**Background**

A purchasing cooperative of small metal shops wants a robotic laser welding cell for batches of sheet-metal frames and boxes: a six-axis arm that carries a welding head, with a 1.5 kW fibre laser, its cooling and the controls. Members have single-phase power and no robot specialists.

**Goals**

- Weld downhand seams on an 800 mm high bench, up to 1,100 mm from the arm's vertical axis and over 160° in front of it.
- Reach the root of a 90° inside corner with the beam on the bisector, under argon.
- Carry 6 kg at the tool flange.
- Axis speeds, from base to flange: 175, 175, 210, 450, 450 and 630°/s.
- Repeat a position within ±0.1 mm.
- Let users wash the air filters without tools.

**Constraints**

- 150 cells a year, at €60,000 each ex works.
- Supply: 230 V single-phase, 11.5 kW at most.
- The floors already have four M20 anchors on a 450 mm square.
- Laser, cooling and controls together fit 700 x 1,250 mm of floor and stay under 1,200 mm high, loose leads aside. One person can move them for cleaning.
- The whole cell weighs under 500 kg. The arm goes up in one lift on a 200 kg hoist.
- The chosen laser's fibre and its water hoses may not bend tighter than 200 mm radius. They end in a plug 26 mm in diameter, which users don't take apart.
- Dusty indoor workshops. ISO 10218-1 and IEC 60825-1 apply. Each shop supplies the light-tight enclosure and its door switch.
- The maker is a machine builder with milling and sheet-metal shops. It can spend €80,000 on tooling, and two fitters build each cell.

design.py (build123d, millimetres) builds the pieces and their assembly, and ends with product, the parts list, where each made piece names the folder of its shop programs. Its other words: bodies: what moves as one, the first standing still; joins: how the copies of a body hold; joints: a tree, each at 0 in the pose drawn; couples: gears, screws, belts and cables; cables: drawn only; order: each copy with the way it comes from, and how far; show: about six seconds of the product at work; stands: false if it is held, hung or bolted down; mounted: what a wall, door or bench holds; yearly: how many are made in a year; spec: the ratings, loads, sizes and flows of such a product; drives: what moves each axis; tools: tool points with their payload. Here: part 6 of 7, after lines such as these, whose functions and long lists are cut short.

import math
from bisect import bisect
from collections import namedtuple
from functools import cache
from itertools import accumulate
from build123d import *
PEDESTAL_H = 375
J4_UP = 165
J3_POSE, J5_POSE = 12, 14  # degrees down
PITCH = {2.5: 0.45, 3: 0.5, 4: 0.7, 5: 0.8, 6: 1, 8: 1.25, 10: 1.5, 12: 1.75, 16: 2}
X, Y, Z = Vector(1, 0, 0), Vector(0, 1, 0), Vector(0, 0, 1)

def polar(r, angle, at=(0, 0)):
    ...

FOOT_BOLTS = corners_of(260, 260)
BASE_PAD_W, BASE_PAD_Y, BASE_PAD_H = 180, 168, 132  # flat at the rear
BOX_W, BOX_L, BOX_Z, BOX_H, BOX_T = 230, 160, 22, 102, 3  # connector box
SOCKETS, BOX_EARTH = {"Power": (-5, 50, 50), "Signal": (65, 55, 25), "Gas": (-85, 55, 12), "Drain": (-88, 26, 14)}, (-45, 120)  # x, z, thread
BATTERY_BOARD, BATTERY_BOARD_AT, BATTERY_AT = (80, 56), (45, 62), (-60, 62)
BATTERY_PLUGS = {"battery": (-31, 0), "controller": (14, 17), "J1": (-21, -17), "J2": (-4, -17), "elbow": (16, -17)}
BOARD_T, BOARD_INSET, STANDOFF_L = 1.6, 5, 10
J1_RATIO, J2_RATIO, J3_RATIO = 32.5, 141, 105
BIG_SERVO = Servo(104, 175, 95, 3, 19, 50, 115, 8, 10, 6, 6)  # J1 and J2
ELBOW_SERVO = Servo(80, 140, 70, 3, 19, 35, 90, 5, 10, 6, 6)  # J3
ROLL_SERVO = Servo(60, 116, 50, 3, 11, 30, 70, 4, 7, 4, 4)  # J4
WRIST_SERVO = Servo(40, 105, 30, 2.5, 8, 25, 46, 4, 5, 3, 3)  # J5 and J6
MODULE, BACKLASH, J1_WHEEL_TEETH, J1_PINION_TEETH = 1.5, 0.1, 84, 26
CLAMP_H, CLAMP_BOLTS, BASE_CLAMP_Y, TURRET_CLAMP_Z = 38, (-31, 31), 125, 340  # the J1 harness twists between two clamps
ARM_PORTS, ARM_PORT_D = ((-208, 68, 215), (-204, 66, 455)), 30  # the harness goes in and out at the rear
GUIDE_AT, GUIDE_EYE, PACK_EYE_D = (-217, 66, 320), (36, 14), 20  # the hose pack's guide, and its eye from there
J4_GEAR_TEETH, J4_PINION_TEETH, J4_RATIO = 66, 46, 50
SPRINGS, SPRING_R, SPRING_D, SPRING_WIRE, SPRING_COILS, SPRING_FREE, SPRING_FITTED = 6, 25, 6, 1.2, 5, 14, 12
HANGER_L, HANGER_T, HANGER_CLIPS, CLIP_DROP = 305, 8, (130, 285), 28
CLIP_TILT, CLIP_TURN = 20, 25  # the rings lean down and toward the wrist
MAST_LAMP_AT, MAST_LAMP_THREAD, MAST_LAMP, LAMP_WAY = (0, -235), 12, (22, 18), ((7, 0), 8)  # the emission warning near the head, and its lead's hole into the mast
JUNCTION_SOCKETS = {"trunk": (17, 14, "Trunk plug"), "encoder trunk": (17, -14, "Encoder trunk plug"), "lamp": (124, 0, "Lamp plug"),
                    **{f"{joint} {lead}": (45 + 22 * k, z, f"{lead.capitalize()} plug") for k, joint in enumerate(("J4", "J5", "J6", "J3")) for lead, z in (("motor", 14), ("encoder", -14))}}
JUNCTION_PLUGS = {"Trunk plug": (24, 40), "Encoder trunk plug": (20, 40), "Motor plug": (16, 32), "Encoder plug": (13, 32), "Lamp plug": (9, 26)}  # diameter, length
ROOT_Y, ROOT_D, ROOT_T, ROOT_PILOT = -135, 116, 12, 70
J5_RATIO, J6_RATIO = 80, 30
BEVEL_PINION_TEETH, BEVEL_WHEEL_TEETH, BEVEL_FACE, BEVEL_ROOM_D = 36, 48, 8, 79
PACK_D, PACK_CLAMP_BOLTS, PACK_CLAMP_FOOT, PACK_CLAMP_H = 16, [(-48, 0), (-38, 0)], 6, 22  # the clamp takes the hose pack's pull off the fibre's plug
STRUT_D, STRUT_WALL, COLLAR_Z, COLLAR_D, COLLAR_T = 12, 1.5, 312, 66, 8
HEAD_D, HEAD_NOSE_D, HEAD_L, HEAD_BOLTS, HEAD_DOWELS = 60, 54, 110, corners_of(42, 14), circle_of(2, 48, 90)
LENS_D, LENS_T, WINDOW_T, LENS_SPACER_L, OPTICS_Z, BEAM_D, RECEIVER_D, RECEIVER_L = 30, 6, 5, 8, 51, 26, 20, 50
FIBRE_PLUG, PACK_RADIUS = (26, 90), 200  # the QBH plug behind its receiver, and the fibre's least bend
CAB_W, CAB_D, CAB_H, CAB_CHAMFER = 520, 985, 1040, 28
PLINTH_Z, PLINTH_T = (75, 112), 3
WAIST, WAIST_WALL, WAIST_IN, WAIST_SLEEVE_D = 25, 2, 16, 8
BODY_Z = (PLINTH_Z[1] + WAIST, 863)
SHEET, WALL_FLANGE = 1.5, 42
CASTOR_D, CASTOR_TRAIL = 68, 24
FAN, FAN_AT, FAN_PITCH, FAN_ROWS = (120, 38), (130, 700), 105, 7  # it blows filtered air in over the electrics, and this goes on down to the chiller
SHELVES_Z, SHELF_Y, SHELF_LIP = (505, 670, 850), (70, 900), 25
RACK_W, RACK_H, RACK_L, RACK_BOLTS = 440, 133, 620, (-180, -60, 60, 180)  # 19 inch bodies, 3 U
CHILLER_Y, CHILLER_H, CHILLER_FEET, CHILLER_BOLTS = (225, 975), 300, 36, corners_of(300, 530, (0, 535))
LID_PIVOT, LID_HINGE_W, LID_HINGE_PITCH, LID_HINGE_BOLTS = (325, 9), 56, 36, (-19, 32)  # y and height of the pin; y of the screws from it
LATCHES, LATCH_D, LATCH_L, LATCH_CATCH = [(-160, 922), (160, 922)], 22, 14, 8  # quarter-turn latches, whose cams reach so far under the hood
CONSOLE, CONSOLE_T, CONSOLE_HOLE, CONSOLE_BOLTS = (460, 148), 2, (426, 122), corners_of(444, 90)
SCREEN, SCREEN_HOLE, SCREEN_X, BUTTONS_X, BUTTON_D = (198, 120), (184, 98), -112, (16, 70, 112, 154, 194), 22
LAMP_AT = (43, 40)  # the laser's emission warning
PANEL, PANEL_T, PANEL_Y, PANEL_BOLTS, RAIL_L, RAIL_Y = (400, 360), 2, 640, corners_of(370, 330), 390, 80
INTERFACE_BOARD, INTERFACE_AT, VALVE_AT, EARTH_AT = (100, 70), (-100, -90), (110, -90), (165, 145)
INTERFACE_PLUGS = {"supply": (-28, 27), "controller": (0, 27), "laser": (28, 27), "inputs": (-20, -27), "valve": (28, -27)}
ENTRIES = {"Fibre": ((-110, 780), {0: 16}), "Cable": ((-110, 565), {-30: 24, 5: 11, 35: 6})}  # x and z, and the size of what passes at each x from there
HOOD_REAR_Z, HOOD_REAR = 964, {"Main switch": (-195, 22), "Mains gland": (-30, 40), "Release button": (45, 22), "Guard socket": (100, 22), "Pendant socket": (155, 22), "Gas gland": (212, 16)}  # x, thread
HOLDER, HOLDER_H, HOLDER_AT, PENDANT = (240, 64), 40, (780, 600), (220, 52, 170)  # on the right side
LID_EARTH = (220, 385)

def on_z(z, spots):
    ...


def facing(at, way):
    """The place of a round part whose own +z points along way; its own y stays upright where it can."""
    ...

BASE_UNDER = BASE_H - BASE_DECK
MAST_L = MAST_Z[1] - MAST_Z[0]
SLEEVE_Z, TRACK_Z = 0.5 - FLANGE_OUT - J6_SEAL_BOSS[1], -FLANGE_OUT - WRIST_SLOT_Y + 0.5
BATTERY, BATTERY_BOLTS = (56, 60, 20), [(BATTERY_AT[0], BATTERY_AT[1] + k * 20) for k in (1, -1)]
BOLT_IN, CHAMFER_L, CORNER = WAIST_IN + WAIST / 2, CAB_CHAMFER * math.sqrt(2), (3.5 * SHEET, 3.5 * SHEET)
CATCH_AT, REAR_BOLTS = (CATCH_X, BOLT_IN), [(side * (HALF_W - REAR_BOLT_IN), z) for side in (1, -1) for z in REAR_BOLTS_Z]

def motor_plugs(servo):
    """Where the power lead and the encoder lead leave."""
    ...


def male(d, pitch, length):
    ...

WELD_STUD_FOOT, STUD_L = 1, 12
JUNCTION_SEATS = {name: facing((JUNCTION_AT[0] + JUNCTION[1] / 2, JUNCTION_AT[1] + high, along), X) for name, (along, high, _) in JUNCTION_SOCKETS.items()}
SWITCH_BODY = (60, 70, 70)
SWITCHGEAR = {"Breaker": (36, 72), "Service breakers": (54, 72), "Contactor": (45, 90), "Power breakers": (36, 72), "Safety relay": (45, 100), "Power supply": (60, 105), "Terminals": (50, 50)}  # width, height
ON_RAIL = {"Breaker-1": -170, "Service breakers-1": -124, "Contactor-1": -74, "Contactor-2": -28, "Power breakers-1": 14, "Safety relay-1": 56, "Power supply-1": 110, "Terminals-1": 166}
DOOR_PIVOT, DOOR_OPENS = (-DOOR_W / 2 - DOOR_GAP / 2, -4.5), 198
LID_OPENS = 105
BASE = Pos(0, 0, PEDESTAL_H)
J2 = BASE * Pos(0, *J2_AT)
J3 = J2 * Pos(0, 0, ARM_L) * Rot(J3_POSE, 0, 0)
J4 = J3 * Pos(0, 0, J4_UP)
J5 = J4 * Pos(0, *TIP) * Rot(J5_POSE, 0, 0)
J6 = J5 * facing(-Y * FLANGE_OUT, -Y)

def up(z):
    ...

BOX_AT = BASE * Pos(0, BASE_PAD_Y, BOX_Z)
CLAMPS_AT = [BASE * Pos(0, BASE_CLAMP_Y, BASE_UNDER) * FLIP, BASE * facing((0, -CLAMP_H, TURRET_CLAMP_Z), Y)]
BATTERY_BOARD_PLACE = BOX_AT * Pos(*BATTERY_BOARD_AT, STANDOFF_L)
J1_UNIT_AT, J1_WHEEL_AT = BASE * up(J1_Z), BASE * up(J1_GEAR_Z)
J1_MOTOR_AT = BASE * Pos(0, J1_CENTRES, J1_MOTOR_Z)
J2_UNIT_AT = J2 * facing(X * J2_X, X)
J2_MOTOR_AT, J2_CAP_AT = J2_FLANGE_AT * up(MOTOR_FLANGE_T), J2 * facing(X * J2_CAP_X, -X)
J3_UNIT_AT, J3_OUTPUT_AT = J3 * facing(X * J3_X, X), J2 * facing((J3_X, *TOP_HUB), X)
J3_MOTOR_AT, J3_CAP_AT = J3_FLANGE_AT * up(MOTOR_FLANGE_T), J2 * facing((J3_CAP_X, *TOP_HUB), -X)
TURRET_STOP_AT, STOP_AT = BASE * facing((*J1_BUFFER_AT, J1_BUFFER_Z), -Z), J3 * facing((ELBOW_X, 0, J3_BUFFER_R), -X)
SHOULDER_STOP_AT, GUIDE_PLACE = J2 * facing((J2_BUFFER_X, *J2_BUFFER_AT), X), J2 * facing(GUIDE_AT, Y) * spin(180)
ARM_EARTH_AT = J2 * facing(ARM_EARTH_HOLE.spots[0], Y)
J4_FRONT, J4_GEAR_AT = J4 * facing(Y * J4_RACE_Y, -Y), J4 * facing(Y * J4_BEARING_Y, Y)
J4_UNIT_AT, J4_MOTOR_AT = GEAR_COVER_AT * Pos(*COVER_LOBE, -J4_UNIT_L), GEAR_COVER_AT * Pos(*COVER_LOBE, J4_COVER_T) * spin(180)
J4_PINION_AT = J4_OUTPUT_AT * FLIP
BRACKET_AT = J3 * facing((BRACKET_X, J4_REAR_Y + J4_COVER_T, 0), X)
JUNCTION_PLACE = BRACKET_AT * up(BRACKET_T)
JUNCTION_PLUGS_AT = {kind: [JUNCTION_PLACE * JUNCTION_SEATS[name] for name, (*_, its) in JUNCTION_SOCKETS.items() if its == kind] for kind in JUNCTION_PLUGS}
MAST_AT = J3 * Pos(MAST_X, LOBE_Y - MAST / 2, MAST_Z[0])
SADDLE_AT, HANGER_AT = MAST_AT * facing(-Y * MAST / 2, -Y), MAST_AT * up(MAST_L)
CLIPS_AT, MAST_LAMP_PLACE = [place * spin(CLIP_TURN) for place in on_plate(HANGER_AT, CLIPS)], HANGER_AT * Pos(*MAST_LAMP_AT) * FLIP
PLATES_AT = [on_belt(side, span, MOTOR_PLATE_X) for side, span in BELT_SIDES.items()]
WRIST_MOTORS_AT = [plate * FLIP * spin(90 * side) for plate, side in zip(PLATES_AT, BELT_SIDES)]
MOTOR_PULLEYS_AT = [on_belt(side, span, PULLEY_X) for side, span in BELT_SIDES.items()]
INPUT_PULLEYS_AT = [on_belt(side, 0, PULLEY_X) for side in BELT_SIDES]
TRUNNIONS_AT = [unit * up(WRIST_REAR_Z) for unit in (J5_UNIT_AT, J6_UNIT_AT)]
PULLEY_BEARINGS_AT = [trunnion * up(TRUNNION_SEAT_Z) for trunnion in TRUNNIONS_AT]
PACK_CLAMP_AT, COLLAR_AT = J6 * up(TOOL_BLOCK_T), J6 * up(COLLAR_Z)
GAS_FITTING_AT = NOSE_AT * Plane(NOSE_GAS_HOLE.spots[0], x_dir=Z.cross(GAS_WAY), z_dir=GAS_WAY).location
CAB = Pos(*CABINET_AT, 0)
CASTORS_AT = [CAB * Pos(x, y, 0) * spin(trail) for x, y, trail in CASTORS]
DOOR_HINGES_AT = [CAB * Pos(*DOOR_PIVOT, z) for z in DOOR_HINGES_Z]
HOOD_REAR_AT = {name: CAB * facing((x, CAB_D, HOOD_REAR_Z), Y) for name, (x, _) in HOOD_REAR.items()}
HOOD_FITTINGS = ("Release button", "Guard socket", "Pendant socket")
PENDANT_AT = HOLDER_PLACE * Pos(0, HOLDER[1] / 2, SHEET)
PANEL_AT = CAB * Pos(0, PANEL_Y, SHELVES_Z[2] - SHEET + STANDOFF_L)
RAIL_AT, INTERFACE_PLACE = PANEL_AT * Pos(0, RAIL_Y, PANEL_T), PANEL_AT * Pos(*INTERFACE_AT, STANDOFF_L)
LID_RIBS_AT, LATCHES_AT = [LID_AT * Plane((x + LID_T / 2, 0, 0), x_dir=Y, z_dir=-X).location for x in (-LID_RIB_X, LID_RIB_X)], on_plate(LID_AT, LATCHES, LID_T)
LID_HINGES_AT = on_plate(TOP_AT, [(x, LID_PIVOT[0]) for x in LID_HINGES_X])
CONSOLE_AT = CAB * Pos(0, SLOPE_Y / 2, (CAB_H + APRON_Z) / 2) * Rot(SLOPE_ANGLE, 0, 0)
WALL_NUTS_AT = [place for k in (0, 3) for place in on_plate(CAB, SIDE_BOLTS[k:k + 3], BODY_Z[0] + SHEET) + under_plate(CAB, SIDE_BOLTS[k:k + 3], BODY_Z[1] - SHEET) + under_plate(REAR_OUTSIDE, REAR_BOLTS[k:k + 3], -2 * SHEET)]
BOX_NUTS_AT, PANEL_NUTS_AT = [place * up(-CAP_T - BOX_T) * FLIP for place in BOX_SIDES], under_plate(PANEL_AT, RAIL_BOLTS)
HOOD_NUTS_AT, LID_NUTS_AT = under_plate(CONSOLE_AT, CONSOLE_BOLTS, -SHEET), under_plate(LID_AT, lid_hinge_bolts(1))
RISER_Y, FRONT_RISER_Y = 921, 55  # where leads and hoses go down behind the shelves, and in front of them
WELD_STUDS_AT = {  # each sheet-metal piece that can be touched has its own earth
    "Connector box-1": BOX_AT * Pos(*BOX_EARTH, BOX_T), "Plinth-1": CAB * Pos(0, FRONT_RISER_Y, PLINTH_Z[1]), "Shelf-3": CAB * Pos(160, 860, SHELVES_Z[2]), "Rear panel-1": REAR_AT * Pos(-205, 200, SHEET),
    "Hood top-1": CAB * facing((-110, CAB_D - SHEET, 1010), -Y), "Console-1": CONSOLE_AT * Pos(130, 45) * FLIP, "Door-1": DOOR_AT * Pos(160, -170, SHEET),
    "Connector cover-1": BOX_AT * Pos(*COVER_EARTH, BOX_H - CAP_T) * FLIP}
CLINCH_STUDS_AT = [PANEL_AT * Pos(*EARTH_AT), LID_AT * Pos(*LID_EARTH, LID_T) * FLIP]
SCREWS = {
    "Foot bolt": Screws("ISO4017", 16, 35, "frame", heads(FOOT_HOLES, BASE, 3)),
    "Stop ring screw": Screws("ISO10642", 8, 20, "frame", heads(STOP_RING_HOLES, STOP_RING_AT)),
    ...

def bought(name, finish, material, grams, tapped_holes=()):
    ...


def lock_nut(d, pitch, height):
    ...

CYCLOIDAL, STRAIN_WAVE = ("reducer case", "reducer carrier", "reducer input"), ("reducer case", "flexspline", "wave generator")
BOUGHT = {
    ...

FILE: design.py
    "Stop button": bought("emergency stop button 22 mm, two opening contacts 24 V", "red plastic", "PA6", 50, male(BUTTON_D, 1, 14)),
    "Push button": bought("push button 22 mm 24 V", "steel", "stainless steel 304", 30, male(BUTTON_D, 1, 14)), "Button nut": lock_nut(BUTTON_D, 1, 4),
    "Key switch": bought("key switch 22 mm, two contacts 24 V", "steel", "stainless steel 304", 45, male(BUTTON_D, 1, 14)),
    "Emission lamp": bought("warning lamp 22 mm with two LED strings, 24 V 0.5 W", "red plastic", "PC", 25, male(BUTTON_D, 1, 14)),
    "Mast lamp": bought("dome warning lamp M12 with two LED strings, 24 V 1 W", "smoke grey plastic", "PC", 15, male(MAST_LAMP_THREAD, PITCH[MAST_LAMP_THREAD], HANGER_T)),
    "Release button": bought("hold-to-run push button 22 mm 24 V", "steel", "stainless steel 304", 30, male(BUTTON_D, 1, 14)),
    "Guard socket": bought("keyed circular socket M22, 12 poles, 30 V 2 A", "black plastic", "PA6-GF30", 30, male(BUTTON_D, 1, 16)),
    "Pendant socket": bought("keyed circular socket M22, 19 poles, 30 V 2 A", "black plastic", "PA6-GF30", 30, male(BUTTON_D, 1, 16)),
    "Pendant plug": bought("keyed circular bayonet plug, 19 poles, 30 V 2 A", "black plastic", "PA6-GF30", 40),
    "Pendant": bought("teach pendant 24 V 8 W with stop button and three-position enabling switch", "black plastic", "PC-ABS", 1200),
    **{name: {"bought": standard} for name, standard in {
        "Foot dowel": "ISO2338 12x30", "Cover dowel": "ISO2338 5x16", "Tool dowel": "ISO2338 4x12", "Head dowel": "ISO2338 4x12", "Root dowel": "ISO2338 5x16",
        "Scissor dowel": "ISO2338 4x16", "Foot washer": "ISO7089 M16", "Castor nut": "ISO4032 M12", "Earth nut": "ISO4032 M5",
        "Earth stud": "STUD M5x12", "Wall nut": "CLINCH M5", "Clinch nut": "CLINCH M4", "Board standoff": "STANDOFF M3x10", "Panel standoff": "STANDOFF M4x10"}.items()},
    **{name: {"bought": f"{s.standard} M{s.d}x{s.length}", "finish": "blackened steel"} for name, s in SCREWS.items()}}


def some(name, *numbers):
    return [f"{name}-{n}" for n in numbers]


def first(count, name, start=1):
    return some(name, *range(start, start + count))


def one(*names):
    return [f"{name}-1" for name in names]


def motor_case(prefix, n=1):
    return [f"{prefix} {part}-{n}" for part in ("stator", "brake", "encoder")]


def earth_of(holder):
    n = list(WELD_STUDS_AT).index(holder) + 1
    return [f"Weld stud-{n}", f"Earth nut-{n}"]


def sleeves_of(rail, n):
    return first(3, "Waist sleeve", 3 * n - 2) if rail == "Long rail" else some("Waist sleeve", n + 12)


ELBOW_PLUGS = [copy for kind, places in JUNCTION_PLUGS_AT.items() for copy in first(len(places), kind)]
BODIES = {
    "frame": [],
    "turret": one("Turret", "Shroud plug", "J1 reducer case", "J1 seal", "Turret O-ring", "Turret stop pin", "Turret stop sleeve", "J2 reducer case", "J2 motor flange", "J2 O-ring")
    + ["Harness clamp-2"] + first(2, "Main motor O-ring") + motor_case("Main") + motor_case("Main", 2),
    "J1 input": one("J1 reducer input", "J1 wheel"),
    "J1 rotor": one("Main rotor", "J1 pinion", "Pinion washer"),
    "J2 rotor": ["Main rotor-2", "J2 reducer input-1"],
    "lower arm": one("Lower arm", "J2 reducer carrier", "J3 reducer carrier", "Shoulder stop pin", "Shoulder stop sleeve", "Shoulder cap", "Elbow cap", "Pack guide", "Earth washer")
    + first(2, "Arm grommet") + first(2, "Arm clamp") + first(2, "Hub O-ring") + some("Output dowel", 2, 3),
    "J3 rotor": one("Elbow rotor", "J3 reducer input"),
    "elbow": one("Elbow", "J3 reducer case", "J3 motor flange", "J3 O-ring", "J4 outer ring", "J4 seal ring", "Front seal", "J4 reducer case", "Gear cover", "J4 rear seal", "Harness bracket", "Junction box",
                 "Mast", "Mast saddle", "Hanger", "Mast lamp", "Elbow motor O-ring", "Roll motor O-ring", "J4 O-ring", "J4 front O-ring", "Stop pin", "Stop sleeve")
    + [copy for name in ("Cover dowel", "Mast sleeve", "Conduit clip") for copy in first(2, name)] + motor_case("Elbow") + motor_case("Roll") + ELBOW_PLUGS,
    "J4 pinion": one("J4 pinion", "J4 flexspline", "Scissor gear", "Scissor dowel", "Circlip") + first(SPRINGS, "Scissor spring"),
    "J4 rotor": one("Roll rotor", "J4 wave generator"),
    "forearm": one("Forearm", "J4 shaft", "J4 inner ring", "J4 gear", "J5 cover", "J6 cover", "J5 belt", "J6 belt", "Trunnion", "J5 outer ring", "J5 reducer case", "Root dowel", "Pulley outer ring")
    + first(2, "Motor plate") + motor_case("Wrist") + motor_case("Wrist", 2),
    "J5 rotor": one("Wrist rotor", "Motor pulley", "Pulley washer"),
    "J6 rotor": ["Wrist rotor-2", "Motor pulley-2", "Pulley washer-2"],
    "J5 input": ["J5 wave generator-1", "Input pulley-1", "Pulley washer-3", "Pulley inner ring-1"],
    "J6 input": ["J6 wave generator-1", "Input pulley-2", "Pulley washer-4", "Pulley inner ring-2"],
    "wrist": one("Wrist body", "Wrist cap", "Sealing cap", "J5 flexspline", "J5 inner ring", "J6 reducer case", "J6 outer ring", "J6 O-ring", "Wrist cap O-ring", "J6 inner seal") + ["Trunnion-2", "Front seal-2", "Pulley outer ring-2"],
    "J6 pinion": one("Bevel pinion", "Pinion shim", "J6 flexspline"),
    "flange": one("Tool flange", "Bevel wheel", "Wheel shim", "Throat liner", "Pack clamp", "J6 inner ring", "Tool dowel", "Tool block", "Collar", "Head barrel", "Fibre receiver", "Collimator", "Focusing lens", "Window", "Window O-ring", "Nose ring", "Gas fitting",
                  "Fibre plug", "Lens spacer", "Lens O-ring", "Lens retainer", "Nozzle") + [copy for name in ("Outer strut", "Inner strut", "Head dowel") for copy in first(2, name)],
    "door": one("Door", "Door handle", "Door filter") + first(2, "Door hinge leaf") + earth_of("Door-1"),

    "lid": one("Lid") + [copy for name in ("Lid hinge leaf", "Lid rib", "Latch housing", "Latch nut") for copy in first(2, name)] + first(4, "Clinch nut", 11) + ["Earth stud-2", "Earth nut-10"],
    "left latch": one("Latch spindle", "Latch cam"),
    "right latch": ["Latch spindle-2", "Latch cam-2"],
    **{f"castor {n}": some("Castor wheel", n) for n in range(1, 5)}}
for screw_name, pattern in SCREWS.items():
    BODIES[pattern.body] += first(len(pattern.places), screw_name)


def point(place, *at):
    return [round(c, 3) for c in (place * Pos(*at)).position]


def heading(place, way=Z):
    return [round(c, 6) for c in (place * Pos(way)).position - place.position]


def hinge(name, on, place, way=Z, moves=None, **more):
    return {"name": name, "type": "hinge", "on": on, "moves": moves or name, "at": point(place), "axis": heading(place, way), **more}


def put(names, place=BASE, way=Z, travel=60):
    """A step of assembly: the copies come from `way` of the place."""
    return {"put": [names] if isinstance(names, str) else names, "from": heading(place, way), "travel": travel}


def start(*names):
    return {"put": list(names)}


def screw_in(name):
    """The screws of a pattern, those that point the same way in one step."""
    ways = {}
    for n, place in enumerate(SCREWS[name].places, 1):
        ways.setdefault(tuple(heading(place)), []).append(f"{name}-{n}")
    return [{"put": names, "from": list(way), "travel": SCREWS[name].length + 2} for way, names in ways.items()]


def sidelong(name, place, spots, lift):
    """Copies that come in from the side and then go along their holes."""
    return [{"put": [f"{name}-{n}"], "path": [heading(place, Z * lift), heading(place, Vector(spot) * 2)]} for n, spot in enumerate(spots, 1)]


def group(name, *steps):
    return {"group": name, "steps": list(steps)}


def each(name, places, way=Z, travel=10, start_at=1):
    return [put(f"{name}-{n}", place, way, travel) for n, place in enumerate(places, start_at)]


def unit_of(joint, parts):
    return one(*(f"{joint} {part}" for part in parts))


def motor_of(prefix, n=1):
    return motor_case(prefix, n) + [f"{prefix} rotor-{n}"]


def earthing(holder):
    return [put(name, WELD_STUDS_AT[holder], travel=STUD_L + 2) for name in earth_of(holder)]


def stop_group(joint, name, place):
    return group(f"{joint} stop", start(f"{name} pin-1"), put(f"{name} sleeve-1", place, -Z, 70))


def waist_group(name, n):
    sleeves = [copy for rail in ("Long rail", "Short rail") for k in (n, n + 1) for copy in sleeves_of(rail, k)]
    return group(name, start(f"Long rail-{n}"), put(first(2, "Short rail", n)), put(f"Long rail-{n + 1}"), put(sleeves, travel=WAIST + 2))


def wrist_drive(n, joint):
    plate = PLATES_AT[n - 1]
    return [group(f"{joint} drive", start(f"Motor plate-{n}"), put(motor_of("Wrist", n), plate, -Z), *screw_in(f"{joint} motor screw"), put(f"Motor pulley-{n}", plate))]


ORDER = [
    start("Floor plate-1"), put("Column-1"), put("Top plate-1"), put(one("Foot dowel", "Diamond pin")),
    stop_group("J1", "Turret stop", TURRET_STOP_AT), stop_group("J2", "Shoulder stop", SHOULDER_STOP_AT), stop_group("J3", "Stop", STOP_AT),

    group("J1 reducer", start(*unit_of("J1", CYCLOIDAL)), put("J1 wheel-1"), *screw_in("J1 wheel screw")),
    group("tube", start("Cable tube-1"), put("Tube O-ring-1", travel=150), put("Tube liner-1", travel=170)),
    group("turret", start("Turret-1"), put(one("J1 seal", "Turret O-ring"), way=-Z, travel=120), put("@J1 reducer", way=-Z, travel=120), *screw_in("J1 case screw"), put("@tube", way=-Z, travel=170),
          put("@J1 stop", way=-Z), put("Shroud plug-1", way=-X), *screw_in("J1 grease plug"), put("Harness clamp-2", CLAMPS_AT[1]), *screw_in("Turret clamp screw")),
    group("base", start("Base-1"), put("Stop ring-1"), *screw_in("Stop ring screw"), put(one("Output dowel", "Drain O-ring")), put("@turret"), *screw_in("J1 output screw"),
          put(one("Harness clamp", "Drain fitting"), way=-Z, travel=140), *screw_in("Base clamp screw")),
    put("@base"), *(step for name in ("Foot washer", "Foot bolt") for step in sidelong(name, BASE, FOOT_BOLTS, 37)),  # under the turret's rim, by spanner
    group("J1 drive", start(*motor_of("Main")), put("J1 pinion-1", way=-Z), put("Pinion washer-1", way=-Z), *screw_in("J1 pinion screw")),
    put("Main motor O-ring-1"), put("@J1 drive", travel=90), *screw_in("J1 motor screw"),

    *(group(f"{joint} drive", start(*motor), put(f"{joint} {part}-1", place, -Z), *screw_in(f"{joint} input screw")) for joint, motor, part, place in (
        ("J2", motor_of("Main", 2), "reducer input", J2_UNIT_AT), ("J3", motor_of("Elbow"), "reducer input", J3_UNIT_AT), ("J4", motor_of("Roll"), "wave generator", J4_UNIT_AT))),
    put(unit_of("J2", CYCLOIDAL[:2]), J2, -X, 80), *screw_in("J2 case screw"),
    group("J2 flange", start("J2 motor flange-1"), put("J2 O-ring-1", J2, -X, 10), put("Main motor O-ring-2", J2, X, 10), *screw_in("J2 grease plug")),
    put("@J2 flange", J2, X, 200), *screw_in("J2 flange screw"), put("@J2 drive", J2, X, 200), *screw_in("J2 motor screw"),
    group("lower arm", start("Lower arm-1"), put("@J2 stop", J2, X), put(some("Output dowel", 2, 3) + first(2, "Hub O-ring"), J2, X), *screw_in("Filling plug"),
          put(first(2, "Arm grommet") + one("Pack guide", "Earth washer"), J2, Y), put(first(2, "Arm clamp"), J2, Y), *screw_in("Guide screw"), *screw_in("Arm clamp screw"), *screw_in("Earth screw")),
    put("@lower arm", J2, -X), *screw_in("J2 output screw"), put("Shoulder cap-1", J2, -X, 100), *screw_in("Shoulder cap screw"),

    group("J3 flange", start("J3 motor flange-1"), put("J3 O-ring-1", J3, -X, 10), put("Elbow motor O-ring-1", J3, X, 10), *screw_in("J3 grease plug")),
    group("J4 seal", start("J4 seal ring-1"), put("Front seal-1", J4_FRONT), put("J4 front O-ring-1", J4_FRONT, -Z)),
    group("elbow", start("Elbow-1"), put(unit_of("J3", CYCLOIDAL[:2]), J3, -X), *screw_in("J3 case screw"), put("@J3 flange", J3, X, 120), *screw_in("J3 flange screw"),
          put("@J3 drive", J3, X, 160), *screw_in("J3 motor screw"), put("@J3 stop", J3, -X), put(first(2, "Cover dowel"), J4, Y),
          put("J4 O-ring-1", J4_FRONT), put(one("J4 inner ring", "J4 outer ring"), J4_FRONT), put("@J4 seal", J4_FRONT), *screw_in("J4 bearing screw")),
    put("@elbow", J3, X), *screw_in("J3 output screw"), put("Elbow cap-1", J3, -X, 100), *screw_in("Elbow cap screw"),

    group("J6 reducer", start(*unit_of("J6", STRAIN_WAVE)), put("Pinion shim-1", J5, X), put("Bevel pinion-1", J5, X), *screw_in("Bevel pinion screw")),
    group("spindle", start("Tool flange-1"), put(one("J6 inner ring", "J6 outer ring"), J6, -Z), put("Wheel shim-1", J6, -Z), put("Bevel wheel-1", J6, -Z), *screw_in("Bevel wheel screw"),
          put("Tool dowel-1", J6), put("Throat liner-1", J6, -Z)),
    group("wrist cap", start("Wrist cap-1"), put("Front seal-2", J6)),
    group("wrist", start("Wrist body-1"), put(unit_of("J5", STRAIN_WAVE), J5, X), *screw_in("J5 output screw"), put(one("Sealing cap", "J6 O-ring"), J5, -X), put("@J6 reducer", J5, -X), *screw_in("J6 case screw"),
          put(one("Wrist cap O-ring", "J6 inner seal"), J6), put("@spindle", J6), put("@wrist cap", J6), *screw_in("Wrist cap screw"), *screw_in("J6 grease plug")),
    *wrist_drive(1, "J5"), *wrist_drive(2, "J6"),
    group("forearm", start("Forearm-1"), put("J4 shaft-1", J4, Y), put("Root dowel-1", J4, Y), *screw_in("Root screw"), put("@wrist", J4, -Y, 120), *each("Trunnion", TRUNNIONS_AT, travel=20),
          *screw_in("J5 trunnion screw"), *screw_in("J6 trunnion screw"), *screw_in("J5 case screw"), put(one("J5 inner ring", "J5 outer ring"), J4, -X), *screw_in("Keeper screw"),
          *(put([f"Pulley inner ring-{n}", f"Pulley outer ring-{n}"], place, travel=20) for n, place in enumerate(PULLEY_BEARINGS_AT, 1)),
          put("@J5 drive", J4, X, 140), put("@J6 drive", J4, -X, 140), *screw_in("Plate screw"), *each("Input pulley", INPUT_PULLEYS_AT, travel=30), put("J5 belt-1", J4, X), put("J6 belt-1", J4, -X),
          *each("Pulley washer", MOTOR_PULLEYS_AT + INPUT_PULLEYS_AT), *(step for joint in ("J5", "J6") for part in ("pulley", "input") for step in screw_in(f"{joint} {part} screw")),
          put("J5 cover-1", J4, X), put("J6 cover-1", J4, -X), *screw_in("Side cover screw")),
    put("@forearm", J4, -Y, 150), put("J4 gear-1", J4, Y, 110), *screw_in("J4 gear screw"),
    group("J4 pinion", start("J4 pinion-1"), *(put(names, J4_PINION_AT, travel=25) for names in (first(SPRINGS, "Scissor spring"), "Scissor gear-1", "Scissor dowel-1", "Circlip-1"))),
    group("J4 reducer", start(*unit_of("J4", STRAIN_WAVE[:2])), put("@J4 pinion", J4, -Y), *screw_in("J4 pinion screw")),
    # The gear cover's inner face is laid in flange sealant, against the elbow and against its reducer.
    group("gear cover", start("Gear cover-1"), put(one("J4 rear seal", "Roll motor O-ring"), J4, Y), put("@J4 reducer", J4, -Y), *screw_in("J4 case screw"), *screw_in("J4 grease plug")),
    put("@gear cover", J4, Y, 90), *screw_in("Gear cover screw"), put("@J4 drive", J4, Y), *screw_in("J4 motor screw"),
    group("bracket", start("Harness bracket-1"), put("Junction box-1", BRACKET_AT), *screw_in("Junction screw")),
    put("@bracket", J4, Y, 140), *screw_in("Bracket screw"), put(ELBOW_PLUGS, J4, Y, 30),
    group("mast", start("Mast-1"), put(first(2, "Mast sleeve"), SADDLE_AT), put("Hanger-1", MAST_AT), put(first(2, "Conduit clip") + one("Mast lamp"), MAST_AT, -Z), *screw_in("Clip screw"), put("Mast saddle-1", SADDLE_AT)),
    put("@mast", J3, Z, 90), *screw_in("Mast screw"),

    group("nozzle", start("Nozzle-1"), put("Window O-ring-1", J6, -Z), put("Window-1", J6, -Z)),
    group("head", start("Head barrel-1"), *(put(name, J6, travel=70) for name in one("Collimator", "Lens spacer", "Focusing lens", "Lens O-ring", "Lens retainer", "Nose ring")),
          *screw_in("Nose screw"), put("@nozzle", J6, travel=70), put("Gas fitting-1", GAS_FITTING_AT, travel=10), put(one("Fibre receiver") + first(2, "Head dowel"), J6, -Z, 20)),
    group("tool", start("Tool block-1"), put(first(2, "Outer strut") + first(2, "Inner strut"), J6), put("Collar-1", J6), put("@head", J6, travel=70),
          *sidelong("Collar screw", COLLAR_AT, [(x, 0) for x, _ in HEAD_BOLTS], -18), put("Fibre plug-1", J6, -Z, 280)),
    put("@tool", J6), *screw_in("Tool screw"), *sidelong("Pack clamp", J6, [PACK_CLAMP_BOLTS[0]], 6), *screw_in("Pack clamp screw"),

    group("connector box", start("Connector box-1"), *each("Clinch nut", BOX_NUTS_AT), put(first(4, "Board standoff"), travel=20), put("Battery board-1", travel=110), *screw_in("Battery board screw"),
          *earthing("Connector box-1"), put(one("Base socket", "Signal socket", "Gas bulkhead", "Drain bulkhead"), way=Y), put(one("Socket nut", "Signal nut", "Bulkhead nut", "Drain nut"), way=-Y, travel=20)),
    put("@connector box", way=Y), *screw_in("Box screw"), put(first(4, "Blanking plug"), way=Y), put("Battery pack-1", travel=110), *screw_in("Battery screw"),
    group("connector cover", start("Connector cover-1"), *earthing("Connector cover-1")),
    {"put": ["@connector cover"], "path": [[0, 0, STUD_L + 2], [0, BOX_L + 40, 0]]}, *screw_in("Box cover screw"), put(one("Base plug", "Signal plug", "Drain cap"), way=Y),

    waist_group("lower waist", 1), waist_group("upper waist", 3),
    group("right side", start("Side panel-2"), *each("Wall nut", WALL_NUTS_AT[9:], start_at=10), put("Pendant holder-1", way=X)),
    group("top shelf", start("Shelf-3"), put(first(4, "Panel standoff"), travel=20), *earthing("Shelf-3")),
    group("walls", start("Side panel-1"), *each("Wall nut", WALL_NUTS_AT[:9]), put(some("Shelf", 1, 2), way=X), put("@top shelf", way=X), put("@right side", way=X)),
    group("rear panel", start("Rear panel-1"), put(first(8, "Wall nut", 19), way=-Y), *earthing("Rear panel-1"), put(one("Fan", "Exhaust seal"), way=-Y), *screw_in("Fan screw")),
    group("electrics", start("Electrical panel-1"), put(first(2, "Clinch nut", 5), way=-Z), put(first(4, "Board standoff", 5) + ["Earth stud-1"], way=-Z), put("Earth nut-9"), put("Rail-1"), *screw_in("Rail screw"),
          *(put(name, way=X, travel=RAIL_L) for name in ON_RAIL), put("Gas valve-1"), *screw_in("Valve screw"), put("Interface board-1"), *screw_in("Interface board screw")),
    group("console", start("Console-1"), *earthing("Console-1"), put(one("Touch screen", "Stop button", "Key switch", "Emission lamp") + first(3, "Push button"), CONSOLE_AT), *screw_in("Screen screw"),
          put(first(5, "Button nut") + ["Button nut-9"], CONSOLE_AT, -Z)),
    group("lid", start("Lid-1"), put(first(2, "Lid rib"), way=-Z), put(first(4, "Clinch nut", 11), way=-Z), put("Earth stud-2"), put("Earth nut-10", way=-Z),
          *(put([f"Latch housing-{n}", f"Latch spindle-{n}"]) for n in (1, 2)), put(first(2, "Latch nut"), way=-Z), put(first(2, "Latch cam"), way=-Z), *screw_in("Left latch screw"), *screw_in("Right latch screw")),
    group("hood", start("Hood top-1"), *each("Clinch nut", HOOD_NUTS_AT, start_at=7), put("Hinge bar-1", way=-Z), *earthing("Hood top-1"),
          put("Main switch-1", way=-Y), put(one("Switch handle", "Gland", "Gas gland", *HOOD_FITTINGS), way=Y), put(one("Gland nut", "Gas gland nut") + first(3, "Button nut", 6), way=-Y),
          put("Left hood side-1", way=-X), put("Right hood side-1", way=X), put("@console", CONSOLE_AT), *screw_in("Console screw")),
    group("door", start("Door-1"), *earthing("Door-1"), put("Door filter-1", way=Y), put("Door handle-1", way=-Y), *screw_in("Handle screw"), *(put([f"Door hinge pin-{n}", f"Door hinge leaf-{n}"], way=-Y) for n in (1, 2))),
    group("cabinet", start("Plinth-1"), put(first(2, "Castor bar"), way=-Z), *earthing("Plinth-1"), put("@lower waist"), put("@walls"), put("Door switch-1"), *screw_in("Plinth screw"),
          *(put([f"Castor fork-{n}", f"Castor wheel-{n}"], way=-Z) for n in range(1, 5)), *({"put": [name], "path": [[0, 0, 2 * WAIST], [0, CAB_D, 0]]} for name in first(4, "Castor nut")),
          {"put": ["Chiller-1"], "path": [[0, 0, WAIST + 2], [0, CAB_D, 0]]}, *screw_in("Chiller screw"), put(one("Controller", "Laser source"), way=Y, travel=CAB_D), *screw_in("Rack screw"),
          put("@electrics"), *screw_in("Panel screw"), put("@rear panel", way=Y), *screw_in("Rear screw"), put(one("Fibre entry", "Cable entry"), way=Y), *screw_in("Entry screw"),
          put("@upper waist"), *screw_in("Waist screw"), put("@hood", travel=120), *screw_in("Hood screw"),
          put("Lid seal-1"), {"put": ["@lid"], "path": [[0, -LATCH_CATCH - 1, 0], [0, 0, 60]]}, *(put([f"Lid hinge pin-{n}", f"Lid hinge leaf-{n}"]) for n in (1, 2)), *screw_in("Hinge screw"), *screw_in("Lid screw"), put("@door", way=-Y),
          put("Pendant-1"), put(one("Pendant plug", "Fan filter"), way=Y), put("Floor filter-1", way=-Z, travel=40)),
    put("@cabinet", way=X)]


def joined(kind, parts_by_holder):
    return [[part, holder, kind] for holder, parts in parts_by_holder.items() for part in parts]


JOINS = [
    *([a, b, "weld"] for a, b in [
        one("Column", "Floor plate"), one("Top plate", "Column"), one("Hanger", "Mast"), one("Left hood side", "Hood top"), one("Right hood side", "Hood top"), one("Hinge bar", "Hood top"),
        *((strut, end) for strut in first(2, "Outer strut") + first(2, "Inner strut") for end in one("Tool block", "Collar")),
        *((long, short) for k in (1, 3) for long in first(2, "Long rail", k) for short in first(2, "Short rail", k)),
        *((shelf_copy, side) for shelf_copy in first(3, "Shelf") for side in first(2, "Side panel"))]),
    *joined("weld", {"Side panel-1": first(2, "Door hinge pin"), "Door-1": first(2, "Door hinge leaf"), "Mast-1": first(2, "Mast sleeve"), "Plinth-1": first(2, "Castor bar"), "Side panel-2": one("Pendant holder"), "Lid-1": first(2, "Lid rib"),
                     **{f"{rail}-{n}": sleeves_of(rail, n) for rail in ("Long rail", "Short rail") for n in range(1, 5)}}),
    *joined("weld", {holder: earth_of(holder)[:1] for holder in WELD_STUDS_AT}),
    *joined("press", {  # dowels are m6 in H7, and the knurled shanks of clinch nuts, studs and standoffs swage their sheets: both are drawn at the size of the hole
        "Top plate-1": one("Foot dowel"), "Elbow-1": first(2, "Cover dowel"), "J4 shaft-1": one("Root dowel"),
        "Tool flange-1": one("Tool dowel"), "Head barrel-1": first(2, "Head dowel"), "Trunnion-1": ["Pulley outer ring-1"], "Trunnion-2": ["Pulley outer ring-2"],
        "Turret-1": one("J1 seal"), "J4 seal ring-1": one("Front seal"), "Gear cover-1": one("J4 rear seal"), "Wrist cap-1": ["Front seal-2"], "Wrist body-1": one("Sealing cap", "J6 inner seal"),
        "Connector box-1": first(4, "Clinch nut") + first(4, "Board standoff"), "Hood top-1": first(4, "Clinch nut", 7), "Lid-1": first(4, "Clinch nut", 11) + ["Earth stud-2"], "Shelf-3": first(4, "Panel standoff"),
        "Electrical panel-1": first(2, "Clinch nut", 5) + first(4, "Board standoff", 5) + one("Earth stud"),
        "Side panel-1": first(9, "Wall nut"), "Side panel-2": first(9, "Wall nut", 10), "Rear panel-1": first(8, "Wall nut", 19)}),
    *joined("glue", {"Turret-1": one("Turret stop pin"), "Base-1": one("Output dowel"), "Lower arm-1": one("Shoulder stop pin") + some("Output dowel", 2, 3), "Elbow-1": one("Stop pin"), "Trunnion-2": one("J5 inner ring"),  # retaining compound
                     "Top plate-1": one("Diamond pin"), "J4 pinion-1": one("Scissor dowel"), "Input pulley-1": ["Pulley inner ring-1"], "Input pulley-2": ["Pulley inner ring-2"], "Cable tube-1": one("Tube liner"),
                     "Tool flange-1": one("Throat liner"), "Rear panel-1": one("Exhaust seal"), "Hood top-1": one("Lid seal")}),
    *joined("magnet", {"Plinth-1": one("Floor filter"), "Door-1": one("Door filter"), "Rear panel-1": one("Fan filter")}),
    *joined("snap", {"J4 pinion-1": one("Circlip"), "Lower arm-1": first(2, "Arm grommet"), "Connector box-1": first(4, "Blanking plug"), "Turret-1": one("Shroud plug")}),
    *joined("clamp", {"Rail-1": list(ON_RAIL)}),  # each has a spring clip behind the rail's edge
    [*one("Pendant", "Pendant holder"), "rests"],
    *joined("press", {"Junction box-1": ELBOW_PLUGS}),  # pushed on and locked by a bayonet ring
    *([*one(f"{name} plug", f"{name} {seat_name}"), "press"] for name, seat_name in (("Base", "socket"), ("Signal", "socket"), ("Pendant", "socket"), ("Fibre", "receiver")))]  # pushed on and locked by a bayonet ring

JOINTS = [
    hinge("J1", "frame", BASE, Z, "turret", range=[-170, 170]),
    hinge("J2", "turret", J2, X, "lower arm", range=[-70, 150]),
    hinge("J3", "lower arm", J3, X, "elbow", range=[-90 - J3_POSE, 80 - J3_POSE]),
    hinge("J4", "elbow", J4, -Y, "forearm", range=[-150, 150]),
    hinge("J5", "forearm", J5, X, "wrist", range=[-120 - J5_POSE, 120 - J5_POSE]),
    hinge("J6", "wrist", J6, Z, "flange", range=[-360, 360]),
    hinge("J1 input", "turret", J1_UNIT_AT), hinge("J1 rotor", "turret", J1_MOTOR_AT), hinge("J2 rotor", "turret", J2_MOTOR_AT), hinge("J3 rotor", "elbow", J3_MOTOR_AT),
    hinge("J4 pinion", "elbow", J4_UNIT_AT, -Z), hinge("J4 rotor", "elbow", J4_UNIT_AT, -Z),
    hinge("J5 input", "forearm", J5, X), hinge("J5 rotor", "forearm", PLATES_AT[0]),
    hinge("J6 pinion", "wrist", J5, X), hinge("J6 input", "wrist", J5, X),
    hinge("J6 rotor", "forearm", PLATES_AT[1], -Z),  # its belt drives an input that rides on the wrist, so it turns with J5 too
    hinge("door", "frame", DOOR_HINGES_AT[0], -Z, range=[0, DOOR_OPENS], holds_by="hand"),  # the magnet of the door switch keeps it shut
    hinge("lid", "frame", LID_HINGES_AT[0] * up(LID_PIVOT[1]), X, range=[0, LID_OPENS], holds_by=["Lid hinge pin-1", "Lid hinge leaf-1"], after={"left latch": 90, "right latch": 90}),
    *(hinge(name, "lid", LATCHES_AT[n - 1], way, range=[0, 90], holds_by=[f"Latch housing-{n}", f"Latch spindle-{n}"]) for n, name, way in ((1, "left latch", -Z), (2, "right latch", Z))),
    *(hinge(f"castor {n}", "frame", place * Pos(CASTOR_TRAIL, 0, CASTOR_D / 2), Y) for n, place in enumerate(CASTORS_AT, 1))]  # the forks swivel too, and their brakes are on


def couple(follows, drive, ratio, *between, **more):
    return {"follows": follows, "drive": drive, "ratio": ratio, "between": one(*between), **more}


COUPLES = [
    couple("J1 input", "J1", -J1_RATIO, "J1 reducer input", "J1 reducer carrier", unit=True),
    couple("J1 rotor", "J1 input", -J1_WHEEL_TEETH / J1_PINION_TEETH, "J1 pinion", "J1 wheel"),
    couple("J2 rotor", "J2", J2_RATIO, "J2 reducer input", "J2 reducer carrier", unit=True),
    couple("J3 rotor", "J3", -J3_RATIO, "J3 reducer input", "J3 reducer carrier", unit=True),
    couple("J4 pinion", "J4", -J4_GEAR_TEETH / J4_PINION_TEETH, "J4 pinion", "J4 gear"),
    couple("J4 rotor", "J4 pinion", -J4_RATIO, "J4 wave generator", "J4 flexspline", unit=True),
    couple("J5 input", "J5", -J5_RATIO, "J5 wave generator", "J5 flexspline", unit=True),
    {"follows": "J5 rotor", "drive": "J5 input", "between": ["Motor pulley-1", "Input pulley-1"], "belt": "J5 belt-1"},
    couple("J6 pinion", "J6", BEVEL_WHEEL_TEETH / BEVEL_PINION_TEETH, "Bevel pinion", "Bevel wheel"),
    couple("J6 input", "J6 pinion", -J6_RATIO, "J6 wave generator", "J6 flexspline", unit=True),
    {"follows": "J6 rotor", "drive": "J6 input", "between": ["Motor pulley-2", "Input pulley-2"], "belt": "J6 belt-1"}]


def leg(body, place, *corners, radius=None):
    return [(body, (place * Pos(*corner)).position, radius) for corner in corners]


def cable(d, *legs, finish="black rubber", bend=4):
    """A cable along the corners of its legs, which it rounds to their radius, or to `bend` diameters where there is room."""
    corners = [corner for corners in legs for corner in corners]
    runs = [b[1] - a[1] for a, b in zip(corners, corners[1:])]
    backs = [0, *((corner[2] or bend * d) * math.tan(math.radians(a.get_angle(b)) / 2) for corner, a, b in zip(corners[1:], runs, runs[1:])), 0]
    room = [min(1, 0.98 * run.length / max(a + b, 1)) for run, a, b in zip(runs, backs, backs[1:])]
    backs = [back * min(room[max(k - 1, 0):k + 1]) for k, back in enumerate(backs)]
    through = [(body, at + run.normalized() * way * back, run.normalized()) for k, run in enumerate(runs) for (body, at, _), back, way in zip(corners[k:k + 2], backs[k:k + 2], (1, -1)) if way < 0 or back > 0.01 or k == 0]
    return {"d": d, "finish": finish, "through": [[body, [round(c, 2) for c in at], [round(c, 4) for c in way]] for body, at, way in through]}


def plug_lead(body, motor_at, servo, k, length):
    """The last straight into a motor's power plug (0) or encoder plug (1)."""
    plug = motor_plugs(servo)[k]
    return leg(body, motor_at, plug + X * length, plug)


def header(place, at, height):
    """A lead that rises from a board's plug."""
    return leg("frame", place, (*at, BOARD_T + 6), (*at, height))


J1_LANES = {"trunk": (0, 0), **{name: polar(12, 60 * k) for k, name in enumerate(("J1 power", "J1", "gas", "elbow", "J2", "J2 power"))}}  # across the J1 tube
HARNESS_Z = BASE_UNDER - CLAMP_H


def through_j1(lane, high):
    """From the base's window through its clamp, up the J1 tube and through the turret's clamp."""
    u, v = J1_LANES[lane]
    return leg("frame", BASE, (u, BASE_PAD_Y - 10, HARNESS_Z + v), (u, v, HARNESS_Z + v)) + leg("turret", BASE, (u, v, high))


def from_socket(name, dx=0, dz=0):
    """A lead that leaves the tail of one of the connector box's sockets."""
    x, z, _ = SOCKETS[name]
    return leg("frame", BOX_AT, (x + dx, SOCKET_TAIL, z + dz), (x + dx, SOCKET_TAIL - 35, z + dz))


def encoder_lead(lane, high):
    return header(BATTERY_BOARD_PLACE, BATTERY_PLUGS[lane], HARNESS_Z + J1_LANES[lane][1] - BOX_Z - STANDOFF_L) + through_j1(lane, high)


# Both loops lie in a spiral sleeve, which isn't drawn
SHOULDER_LOOP, ELBOW_LOOP = [(-60, 230, 20), (-100, 400, 30), (-170, 400, 230)], [(-195, 320, 465), (-160, 370, 600)]  # corners, from J2


def up_the_arm(dx, dz):
    """The loop behind the shoulder, the way through the lower arm between its two clamps, and the start of the loop behind the elbow."""
    (x0, _, z0), (x1, _, z1) = ARM_PORTS
    beside = lambda corners: [(x + dx, y + dz, z + dz) for x, y, z in corners]
    return (leg("turret", J2, *beside(SHOULDER_LOOP[:2]), radius=70)
            + leg("lower arm", J2, *beside(SHOULDER_LOOP[2:] + [(x0, 190, z0)]), radius=70) + leg("lower arm", J2, (x0 + dx, dz, z0 + dz), (x1 + dx, dz, z1 - dz))
            + leg("lower arm", J2, (x1 + dx, 170, z1 - dz), *beside(ELBOW_LOOP), radius=70))


def junction_lead(name, reach, *corners):
    """A lead that leaves its plug on the junction box toward the rear, and goes on by corners on the elbow."""
    length = JUNCTION_PLUGS[JUNCTION_SOCKETS[name][2]][1]
    return leg("elbow", JUNCTION_PLACE * JUNCTION_SEATS[name], Z * length, Z * (length + reach)) + leg("elbow", J3, *corners)


def to_wrist_motor(n, k):
    lane, name = ((-1) ** n * 15, 8 - 14 * k), f"J{4 + n} {('motor', 'encoder')[k]}"
    return cable(5, junction_lead(name, 28 + 14 * k, (lane[0], 172 + 14 * k, J4_UP + lane[1]), (lane[0], 0, J4_UP + lane[1])),
                 leg("forearm", J4, (lane[0], ROOT_Y - 10, lane[1]), (lane[0], -230, lane[1])), plug_lead("forearm", WRIST_MOTORS_AT[n - 1], WRIST_SERVO, k, 20))


(ENTRY_X, ENTRY_Z), ENTRY_WAYS = ENTRIES["Cable"]
ENTRY_LANES = dict(zip(SOCKETS, ((ENTRY_X + x, d) for x, d in ENTRY_WAYS.items())))  # x and diameter of what goes to each socket of the base


def floor_run(name, drop, rise, end):
    """Out of the cable entry, along the floor, and up behind the connector box"""
    (lane, d), (x, z, _) = ENTRY_LANES[name], SOCKETS[name]
    return leg("frame", CAB, (lane, CAB_D + drop, ENTRY_Z), (lane, CAB_D + drop, d / 2)) + leg("frame", BOX_AT, (x, rise, d / 2 - PEDESTAL_H - BOX_Z), (x, rise, z), (x, end, z))


def terminal(name, side, dx=0, reach=40, z=25):
    """A lead that leaves a device on the rail toward the rear (1) or the front (-1)."""
    return leg("frame", RAIL_AT, *((ON_RAIL[name] + dx, side * (DEVICE_HALF + k), z) for k in (0, reach)))


def bridge(d, side, reach, z, *ends):
    """A loop between two devices on the rail; ends: each one's name and the way from its middle."""
    (a, a_dx), (b, b_dx) = ends
    return cable(d, terminal(a, side, a_dx, reach, z), terminal(b, side, b_dx, reach, z)[::-1])


def to_riser(name, dx, z, x, reach=75):
    return terminal(name, 1, dx, reach, z) + leg("frame", RAIL_AT, (x, RISER_Y - PANEL_Y - RAIL_Y, z))


def rack_lead(shelf_number, x, z=60):
    """From the riser at the back to the rear of a rack unit."""
    return leg("frame", CAB, (x, RISER_Y, SHELVES_Z[shelf_number] + z), (x, SHELF_Y[0] + SHEET + RACK_L, SHELVES_Z[shelf_number] + z))


def chiller_lead(x):
    return leg("frame", CAB, (x, RISER_Y, PLINTH_Z[1] + CHILLER_FEET + CHILLER_H))


def console_lead(x, depth, dy=0):
    return leg("frame", CONSOLE_AT, (x, dy, -depth - 35), (x, dy, CONSOLE_T - depth))


def rear_lead(name, tail, dx=0, reach=RISER_Y):
    """Into the tail of a fitting in the hood's rear wall."""
    return leg("frame", CAB, *((HOOD_REAR[name][0] + dx, y, HOOD_REAR_Z) for y in (reach, CAB_D - tail)))


def switch_lead(dx, dz, reach):
    """A lead that leaves the back of the main switch."""
    return leg("frame", CAB, *((HOOD_REAR["Main switch"][0] + dx, CAB_D - SHEET - SWITCH_BODY[2] - k, HOOD_REAR_Z + dz) for k in (0, reach)))


def from_the_floor(name, d, drop):
    """A supply that comes along the floor and in by a gland of the hood."""
    x = HOOD_REAR[name][0]
    return leg("frame", CAB, (x, CAB_D + 450, d / 2), (x, CAB_D + drop, d / 2), (x, CAB_D + drop, HOOD_REAR_Z))


def over_the_panel(x, z=995):
    return leg("frame", CAB, (x, RISER_Y, z))


DEVICE_HALF = 43
SOCKET_TAIL, PLUG_END = BOX_L - 16, BOX_L + 50
INTERFACE_HEADERS = {name: header(INTERFACE_PLACE, at, 130 if name in ("controller", "laser") else 45) for name, at in INTERFACE_PLUGS.items()}
MAINS_CABLES = [  # the single cores are live and neutral; the earth core of each unit's cord goes on to the earth terminals
    cable(25, from_the_floor("Mains gland", 25, 140), rear_lead("Mains gland", 0, reach=825)[:1], switch_lead(0, 10, 88)[::-1], bend=3.2),
    *(cable(8, switch_lead(dx - 9, -26, 40), terminal("Breaker-1", 1, dx, 45)[::-1]) for dx in (-9, 9)),
    cable(8, switch_lead(22, -22, 40), terminal("Terminals-1", 1, -16, 110, 81)[1:], terminal("Terminals-1", 1, -16, 45)[::-1], finish="green plastic"),
    *(bridge(8, -1, 36, z, ("Breaker-1", -9), ("Service breakers-1", 18)) for z in (12, 22)),
    *(bridge(8, -1, 50, z, ("Breaker-1", 9), ("Contactor-1", 0)) for z in (32, 42)),
    *(bridge(8, 1, 36, z, ("Contactor-1", -12), ("Contactor-2", 12)) for z in (12, 22)),
    *(bridge(8, -1, 36, z, ("Contactor-2", -12), ("Power breakers-1", 9)) for z in (12, 22)),
    bridge(7, 1, 30, 44, ("Service breakers-1", 18), ("Power supply-1", -20)),
    cable(10, to_riser("Service breakers-1", -18, 25, -64), chiller_lead(-64)),
    cable(7, to_riser("Service breakers-1", 0, 25, -45), rack_lead(0, -45)),
    cable(10, to_riser("Power breakers-1", -9, 25, 8), rack_lead(0, 8)),
    cable(14, to_riser("Power breakers-1", 9, 25, 27), rack_lead(1, 27))]

CONTROL_CABLES = [
    bridge(4, -1, 20, 62, ("Power supply-1", -10), ("Safety relay-1", 18)),
    *(bridge(4, -1, reach, 55, ("Safety relay-1", dx), (name, 10)) for name, dx, reach in (("Contactor-1", -12, 32), ("Contactor-2", -18, 20))),
    *(cable(5, terminal("Safety relay-1", -1, dx, 400, 66), console_lead(BUTTONS_X[k], 40)) for k, dx in ((0, -6), (3, 2), (4, 10))),
    cable(4, terminal("Safety relay-1", -1, 6, 590, 45), leg("frame", CAB, (CATCH_AT[0], FRONT_RISER_Y, 900), (CATCH_AT[0], FRONT_RISER_Y, BODY_Z[0] + 12), (CATCH_AT[0], BOLT_IN + WAIST / 2, BODY_Z[0] + 12)), bend=3.3),
    cable(5, to_riser("Safety relay-1", 0, 30, 56), rack_lead(0, 56)), cable(5, to_riser("Safety relay-1", 10, 30, 66), rack_lead(1, 66)),
    *(cable(6, terminal("Safety relay-1", 1, dx, 100, 62), rear_lead(name, 16, -4)) for name, dx in (("Guard socket", 4), ("Pendant socket", 16))),
    cable(6, rear_lead("Pendant socket", 16, 4)[::-1], rack_lead(0, HOOD_REAR["Pendant socket"][0] + 4)),
    cable(4, terminal("Safety relay-1", -1, -1, 380, 74), console_lead(LAMP_AT[0], 40, LAMP_AT[1])), cable(4, to_riser("Safety relay-1", -10, 30, 44), rack_lead(0, 44, 100)),
    cable(4, rear_lead("Release button", 40)[::-1], rack_lead(0, HOOD_REAR["Release button"][0])),
    cable(8, leg("frame", PENDANT_AT, (-PENDANT[0] / 2, 0, 100), (-330, 0, 100)), leg("frame", HOOD_REAR_AT["Pendant socket"], (0, 0, 140), (0, 0, 50))),  # it is 8 m long, and drawn short
    cable(4, terminal("Power supply-1", -1, 5, 30, 56), INTERFACE_HEADERS["supply"][::-1]),
    cable(6, terminal("Power supply-1", -1, 18, 470, 70), console_lead(SCREEN_X, 30)),
    cable(4, to_riser("Power supply-1", 24, 15, 140), leg("frame", CAB, (140, RISER_Y, 820), *((140, CAB_D - FAN[1] / 2, FAN_AT[1] + FAN[0] / 2 + k) for k in (25, 0)))),
    cable(6, console_lead(SCREEN_X + 50, 30)[::-1], leg("frame", CAB, (128, 330, 1005)), over_the_panel(128, 1005), rack_lead(0, 128)),
    cable(6, rack_lead(0, 78)[::-1], rack_lead(1, 78)),
    cable(5, INTERFACE_HEADERS["controller"], over_the_panel(-85), rack_lead(0, -85, 100)),
    cable(5, INTERFACE_HEADERS["laser"], over_the_panel(-8), rack_lead(1, -8, 100)),
    cable(4, INTERFACE_HEADERS["valve"], leg("frame", PANEL_AT, (30, VALVE_AT[1], 60), (VALVE_AT[0] - 36, VALVE_AT[1], 60))),
    *(cable(3, INTERFACE_HEADERS["inputs"], console_lead(x, 40)) for x in BUTTONS_X[1:3]),
    *(cable(3, header(INTERFACE_PLACE, INTERFACE_PLUGS["inputs"], 145), over_the_panel(x, 1015), end) for x, end in ((180, chiller_lead(180)), (190, rack_lead(1, 190))))]
ARM_CABLES = [
    *(cable(ENTRY_LANES[name][1], rack_lead(0, ENTRY_LANES[name][0], ENTRY_Z - SHELVES_Z[0])[1:], floor_run(name, drop, rise, PLUG_END)) for name, drop, rise in (("Power", 140, 330), ("Signal", 90, 280))),
    cable(3, leg("frame", BOX_AT, (BATTERY_AT[0] + 20, BATTERY_AT[1], BOX_T + BATTERY[2]), (BATTERY_AT[0] + 20, BATTERY_AT[1], 36)), header(BATTERY_BOARD_PLACE, BATTERY_PLUGS["battery"], 26)[::-1]),
    cable(9, from_socket("Signal")[:1], header(BATTERY_BOARD_PLACE, BATTERY_PLUGS["controller"], SOCKETS["Signal"][1] - STANDOFF_L)[::-1], bend=3.3),
    cable(9, from_socket("Power", 12, 4), through_j1("J1 power", 396), leg("turret", BASE, (125, 0, 396)), plug_lead("turret", J1_MOTOR_AT, BIG_SERVO, 0, 52), bend=3.3),
    cable(6, encoder_lead("J1", 431), leg("turret", BASE, (100, 10, 431)), plug_lead("turret", J1_MOTOR_AT, BIG_SERVO, 1, 40)),
    cable(9, from_socket("Power", 6, -8), through_j1("J2 power", 445), plug_lead("turret", J2_MOTOR_AT, BIG_SERVO, 0, 60), bend=3.3),
    cable(6, encoder_lead("J2", 470), plug_lead("turret", J2_MOTOR_AT, BIG_SERVO, 1, 60)),
    cable(12, from_socket("Power", 0, 6), through_j1("trunk", 405), up_the_arm(3, 3), junction_lead("trunk", 70)[::-1], bend=3.3),
    cable(9, encoder_lead("elbow", 385), up_the_arm(-5, -4), junction_lead("encoder trunk", 70)[::-1], bend=3.3),
    cable(7, junction_lead("J3 motor", 30, (28, 174, 102)), plug_lead("elbow", J3_MOTOR_AT, ELBOW_SERVO, 0, 70)),
    cable(6, junction_lead("J3 encoder", 28, (52, 172, 74)), plug_lead("elbow", J3_MOTOR_AT, ELBOW_SERVO, 1, 55)),
    cable(5, junction_lead("J4 motor", 22, (-80, 166, 145), (-30, 125, 140)), plug_lead("elbow", J4_MOTOR_AT, ROLL_SERVO, 0, 19)),
    cable(5, junction_lead("J4 encoder", 42, (-80, 186, 190), (-32, 140, 185)), plug_lead("elbow", J4_MOTOR_AT, ROLL_SERVO, 1, 21)),
    cable(3, junction_lead("lamp", 16, (45, 150, 130), (45, 60, 210), (-110, 10, 222), (-135, -60, 200), (-145, -105, 170), (-140, -110, 135)),
          leg("elbow", MAST_AT, (8, 0, -23), (8, 0, 80), (*LAMP_WAY[0], MAST_L + HANGER_T + 14), (*MAST_LAMP_AT, MAST_L + HANGER_T + 14), (*MAST_LAMP_AT, MAST_L + HANGER_T))),
    *(to_wrist_motor(n, k) for n in (1, 2) for k in (0, 1))]


def earth_lead(k, body, stud_at, *corners):
    """From the earth terminals, by way of corners in the cabinet, to a ring lug under the stud's nut; the lug isn't drawn"""
    x = ON_RAIL["Terminals-1"] - 21 + 6 * k
    return cable(4, leg("frame", RAIL_AT, (x, 0, SWITCHGEAR["Terminals"][1]), (x, 0, 125)), leg("frame", CAB, *corners), leg(body, stud_at, (0, 0, STUD_L + 40), (0, 0, STUD_L)), finish="green plastic")


EARTH_LEADS = [
    earth_lead(0, "door", WELD_STUDS_AT["Door-1"], (60, 300, 985), (-160, 200, 900), (-160, 54, 900)),
    earth_lead(1, "frame", WELD_STUDS_AT["Rear panel-1"], (-155, RISER_Y - 20, 988), (-155, RISER_Y, 800)), earth_lead(2, "frame", WELD_STUDS_AT["Plinth-1"], (90, 300, 985), (0, 200, 900), (0, FRONT_RISER_Y, 900)),
    earth_lead(3, "frame", WELD_STUDS_AT["Hood top-1"]), earth_lead(4, "frame", WELD_STUDS_AT["Console-1"]), earth_lead(5, "lid", CLINCH_STUDS_AT[1], (LID_EARTH[0], 460, 930)),
    earth_lead(6, "frame", WELD_STUDS_AT["Shelf-3"], (160, 860, 985)), earth_lead(7, "frame", CLINCH_STUDS_AT[0], (EARTH_AT[0], PANEL_Y + EARTH_AT[1], 985)),
    cable(4, from_socket("Power", -14, -4)[:1], leg("frame", BOX_AT, (SOCKETS["Power"][0] - 14, BOX_EARTH[1], 46)), leg("frame", WELD_STUDS_AT["Connector box-1"], (0, 0, 43), (0, 0, STUD_L)), finish="green plastic", bend=3.3),
    cable(4, leg("frame", WELD_STUDS_AT["Connector box-1"], (0, 0, STUD_L), (0, 0, 30), (-55, -10, 40), (-55, -50, 45)), leg("frame", WELD_STUDS_AT["Connector cover-1"], (0, 0, 45), (0, 0, STUD_L)), finish="green plastic"),
    cable(4, leg("elbow", JUNCTION_PLACE * JUNCTION_SEATS["trunk"], (0, -14, 0), (0, -14, 110)), leg("lower arm", J2, *((x + 12, y - 8, z - 8) for x, y, z in ELBOW_LOOP[::-1]), radius=70),
          leg("lower arm", ARM_EARTH_AT, (0, 0, 70), (0, 0, 6)), finish="green plastic")]

# The fibre and the two water hoses of its plug lie in one interlocked conduit, the hose pack, which locks at the fibre's least bend
# It leaves the cabinet through a clamping grommet, lies slack on the floor, and is held behind the lower arm by a swivel holder, which takes its weight and any pull from the floor.
# From there it slides through the hanger's rear ring (the front one is for a filler wire), and the weight of its loop behind the mast draws it back.
# It falls through the fork into the hollow flange and is clamped on the tool block, on the axis of J6: roll only twists it, over its free length, and the plug carries no load.
# The joints' ranges are those of the bare arm. With the pack on, the controller's safe axis limits hold it to these, in which the fibre keeps its least bend and twists by 35 degrees a metre at most.
PACK_LIMITS = {"J1": (-90, 90), "J2": (-40, 90), "J3": (-45 - J3_POSE, 80 - J3_POSE), "J4": (-30, 30), "J5": (10 - J5_POSE, 105 - J5_POSE), "J6": (-180, 180)}
PACK_X, PACK_Z = ENTRIES["Fibre"][0]
PACK_Y, PACK_FLOOR, PACK_LOOP = CAB_D + PACK_RADIUS + 40, [(330, 900), (90, 780)], (-280, 260, 360)  # where it drops behind the cabinet, lies on the floor, and rises behind the mast
PACK_LEAN = (6.5, 10)  # how far above the axis of J6 it enters the throat, and at what angle
PLUG_TAIL_Z = COLLAR_Z + COLLAR_T - RECEIVER_L - FIBRE_PLUG[1]
HOSE_PACK = cable(PACK_D, rack_lead(1, PACK_X, PACK_Z - SHELVES_Z[1])[1:], leg("frame", CAB, (PACK_X, PACK_Y, PACK_Z), (PACK_X, PACK_Y, PACK_D / 2), radius=PACK_RADIUS + 5),
                  leg("frame", Pos(), *on_z(PACK_D / 2, PACK_FLOOR), radius=PACK_RADIUS + 5))
HOSE_PACK["through"] += [[body, point(place), [round(c, 4) for c in (place * Pos(Z)).position - place.position]] for body, place in (
    ("lower arm", GUIDE_PLACE * facing((-GUIDE_EYE[0], 0, GUIDE_EYE[1]), -Y)), ("elbow", J3 * Pos(*PACK_LOOP)), ("elbow", CLIPS_AT[0] * facing(-Z * CLIP_DROP, -Y.rotate(Axis.X, CLIP_TILT))),
    ("wrist", J6 * Pos(0, PACK_LEAN[0], SLEEVE_Z) * Rot(PACK_LEAN[1], 0, 0)), ("flange", PACK_CLAMP_AT), ("flange", J6 * up(PLUG_TAIL_Z)))]

GAS_X = HOOD_REAR["Gas gland"][0]
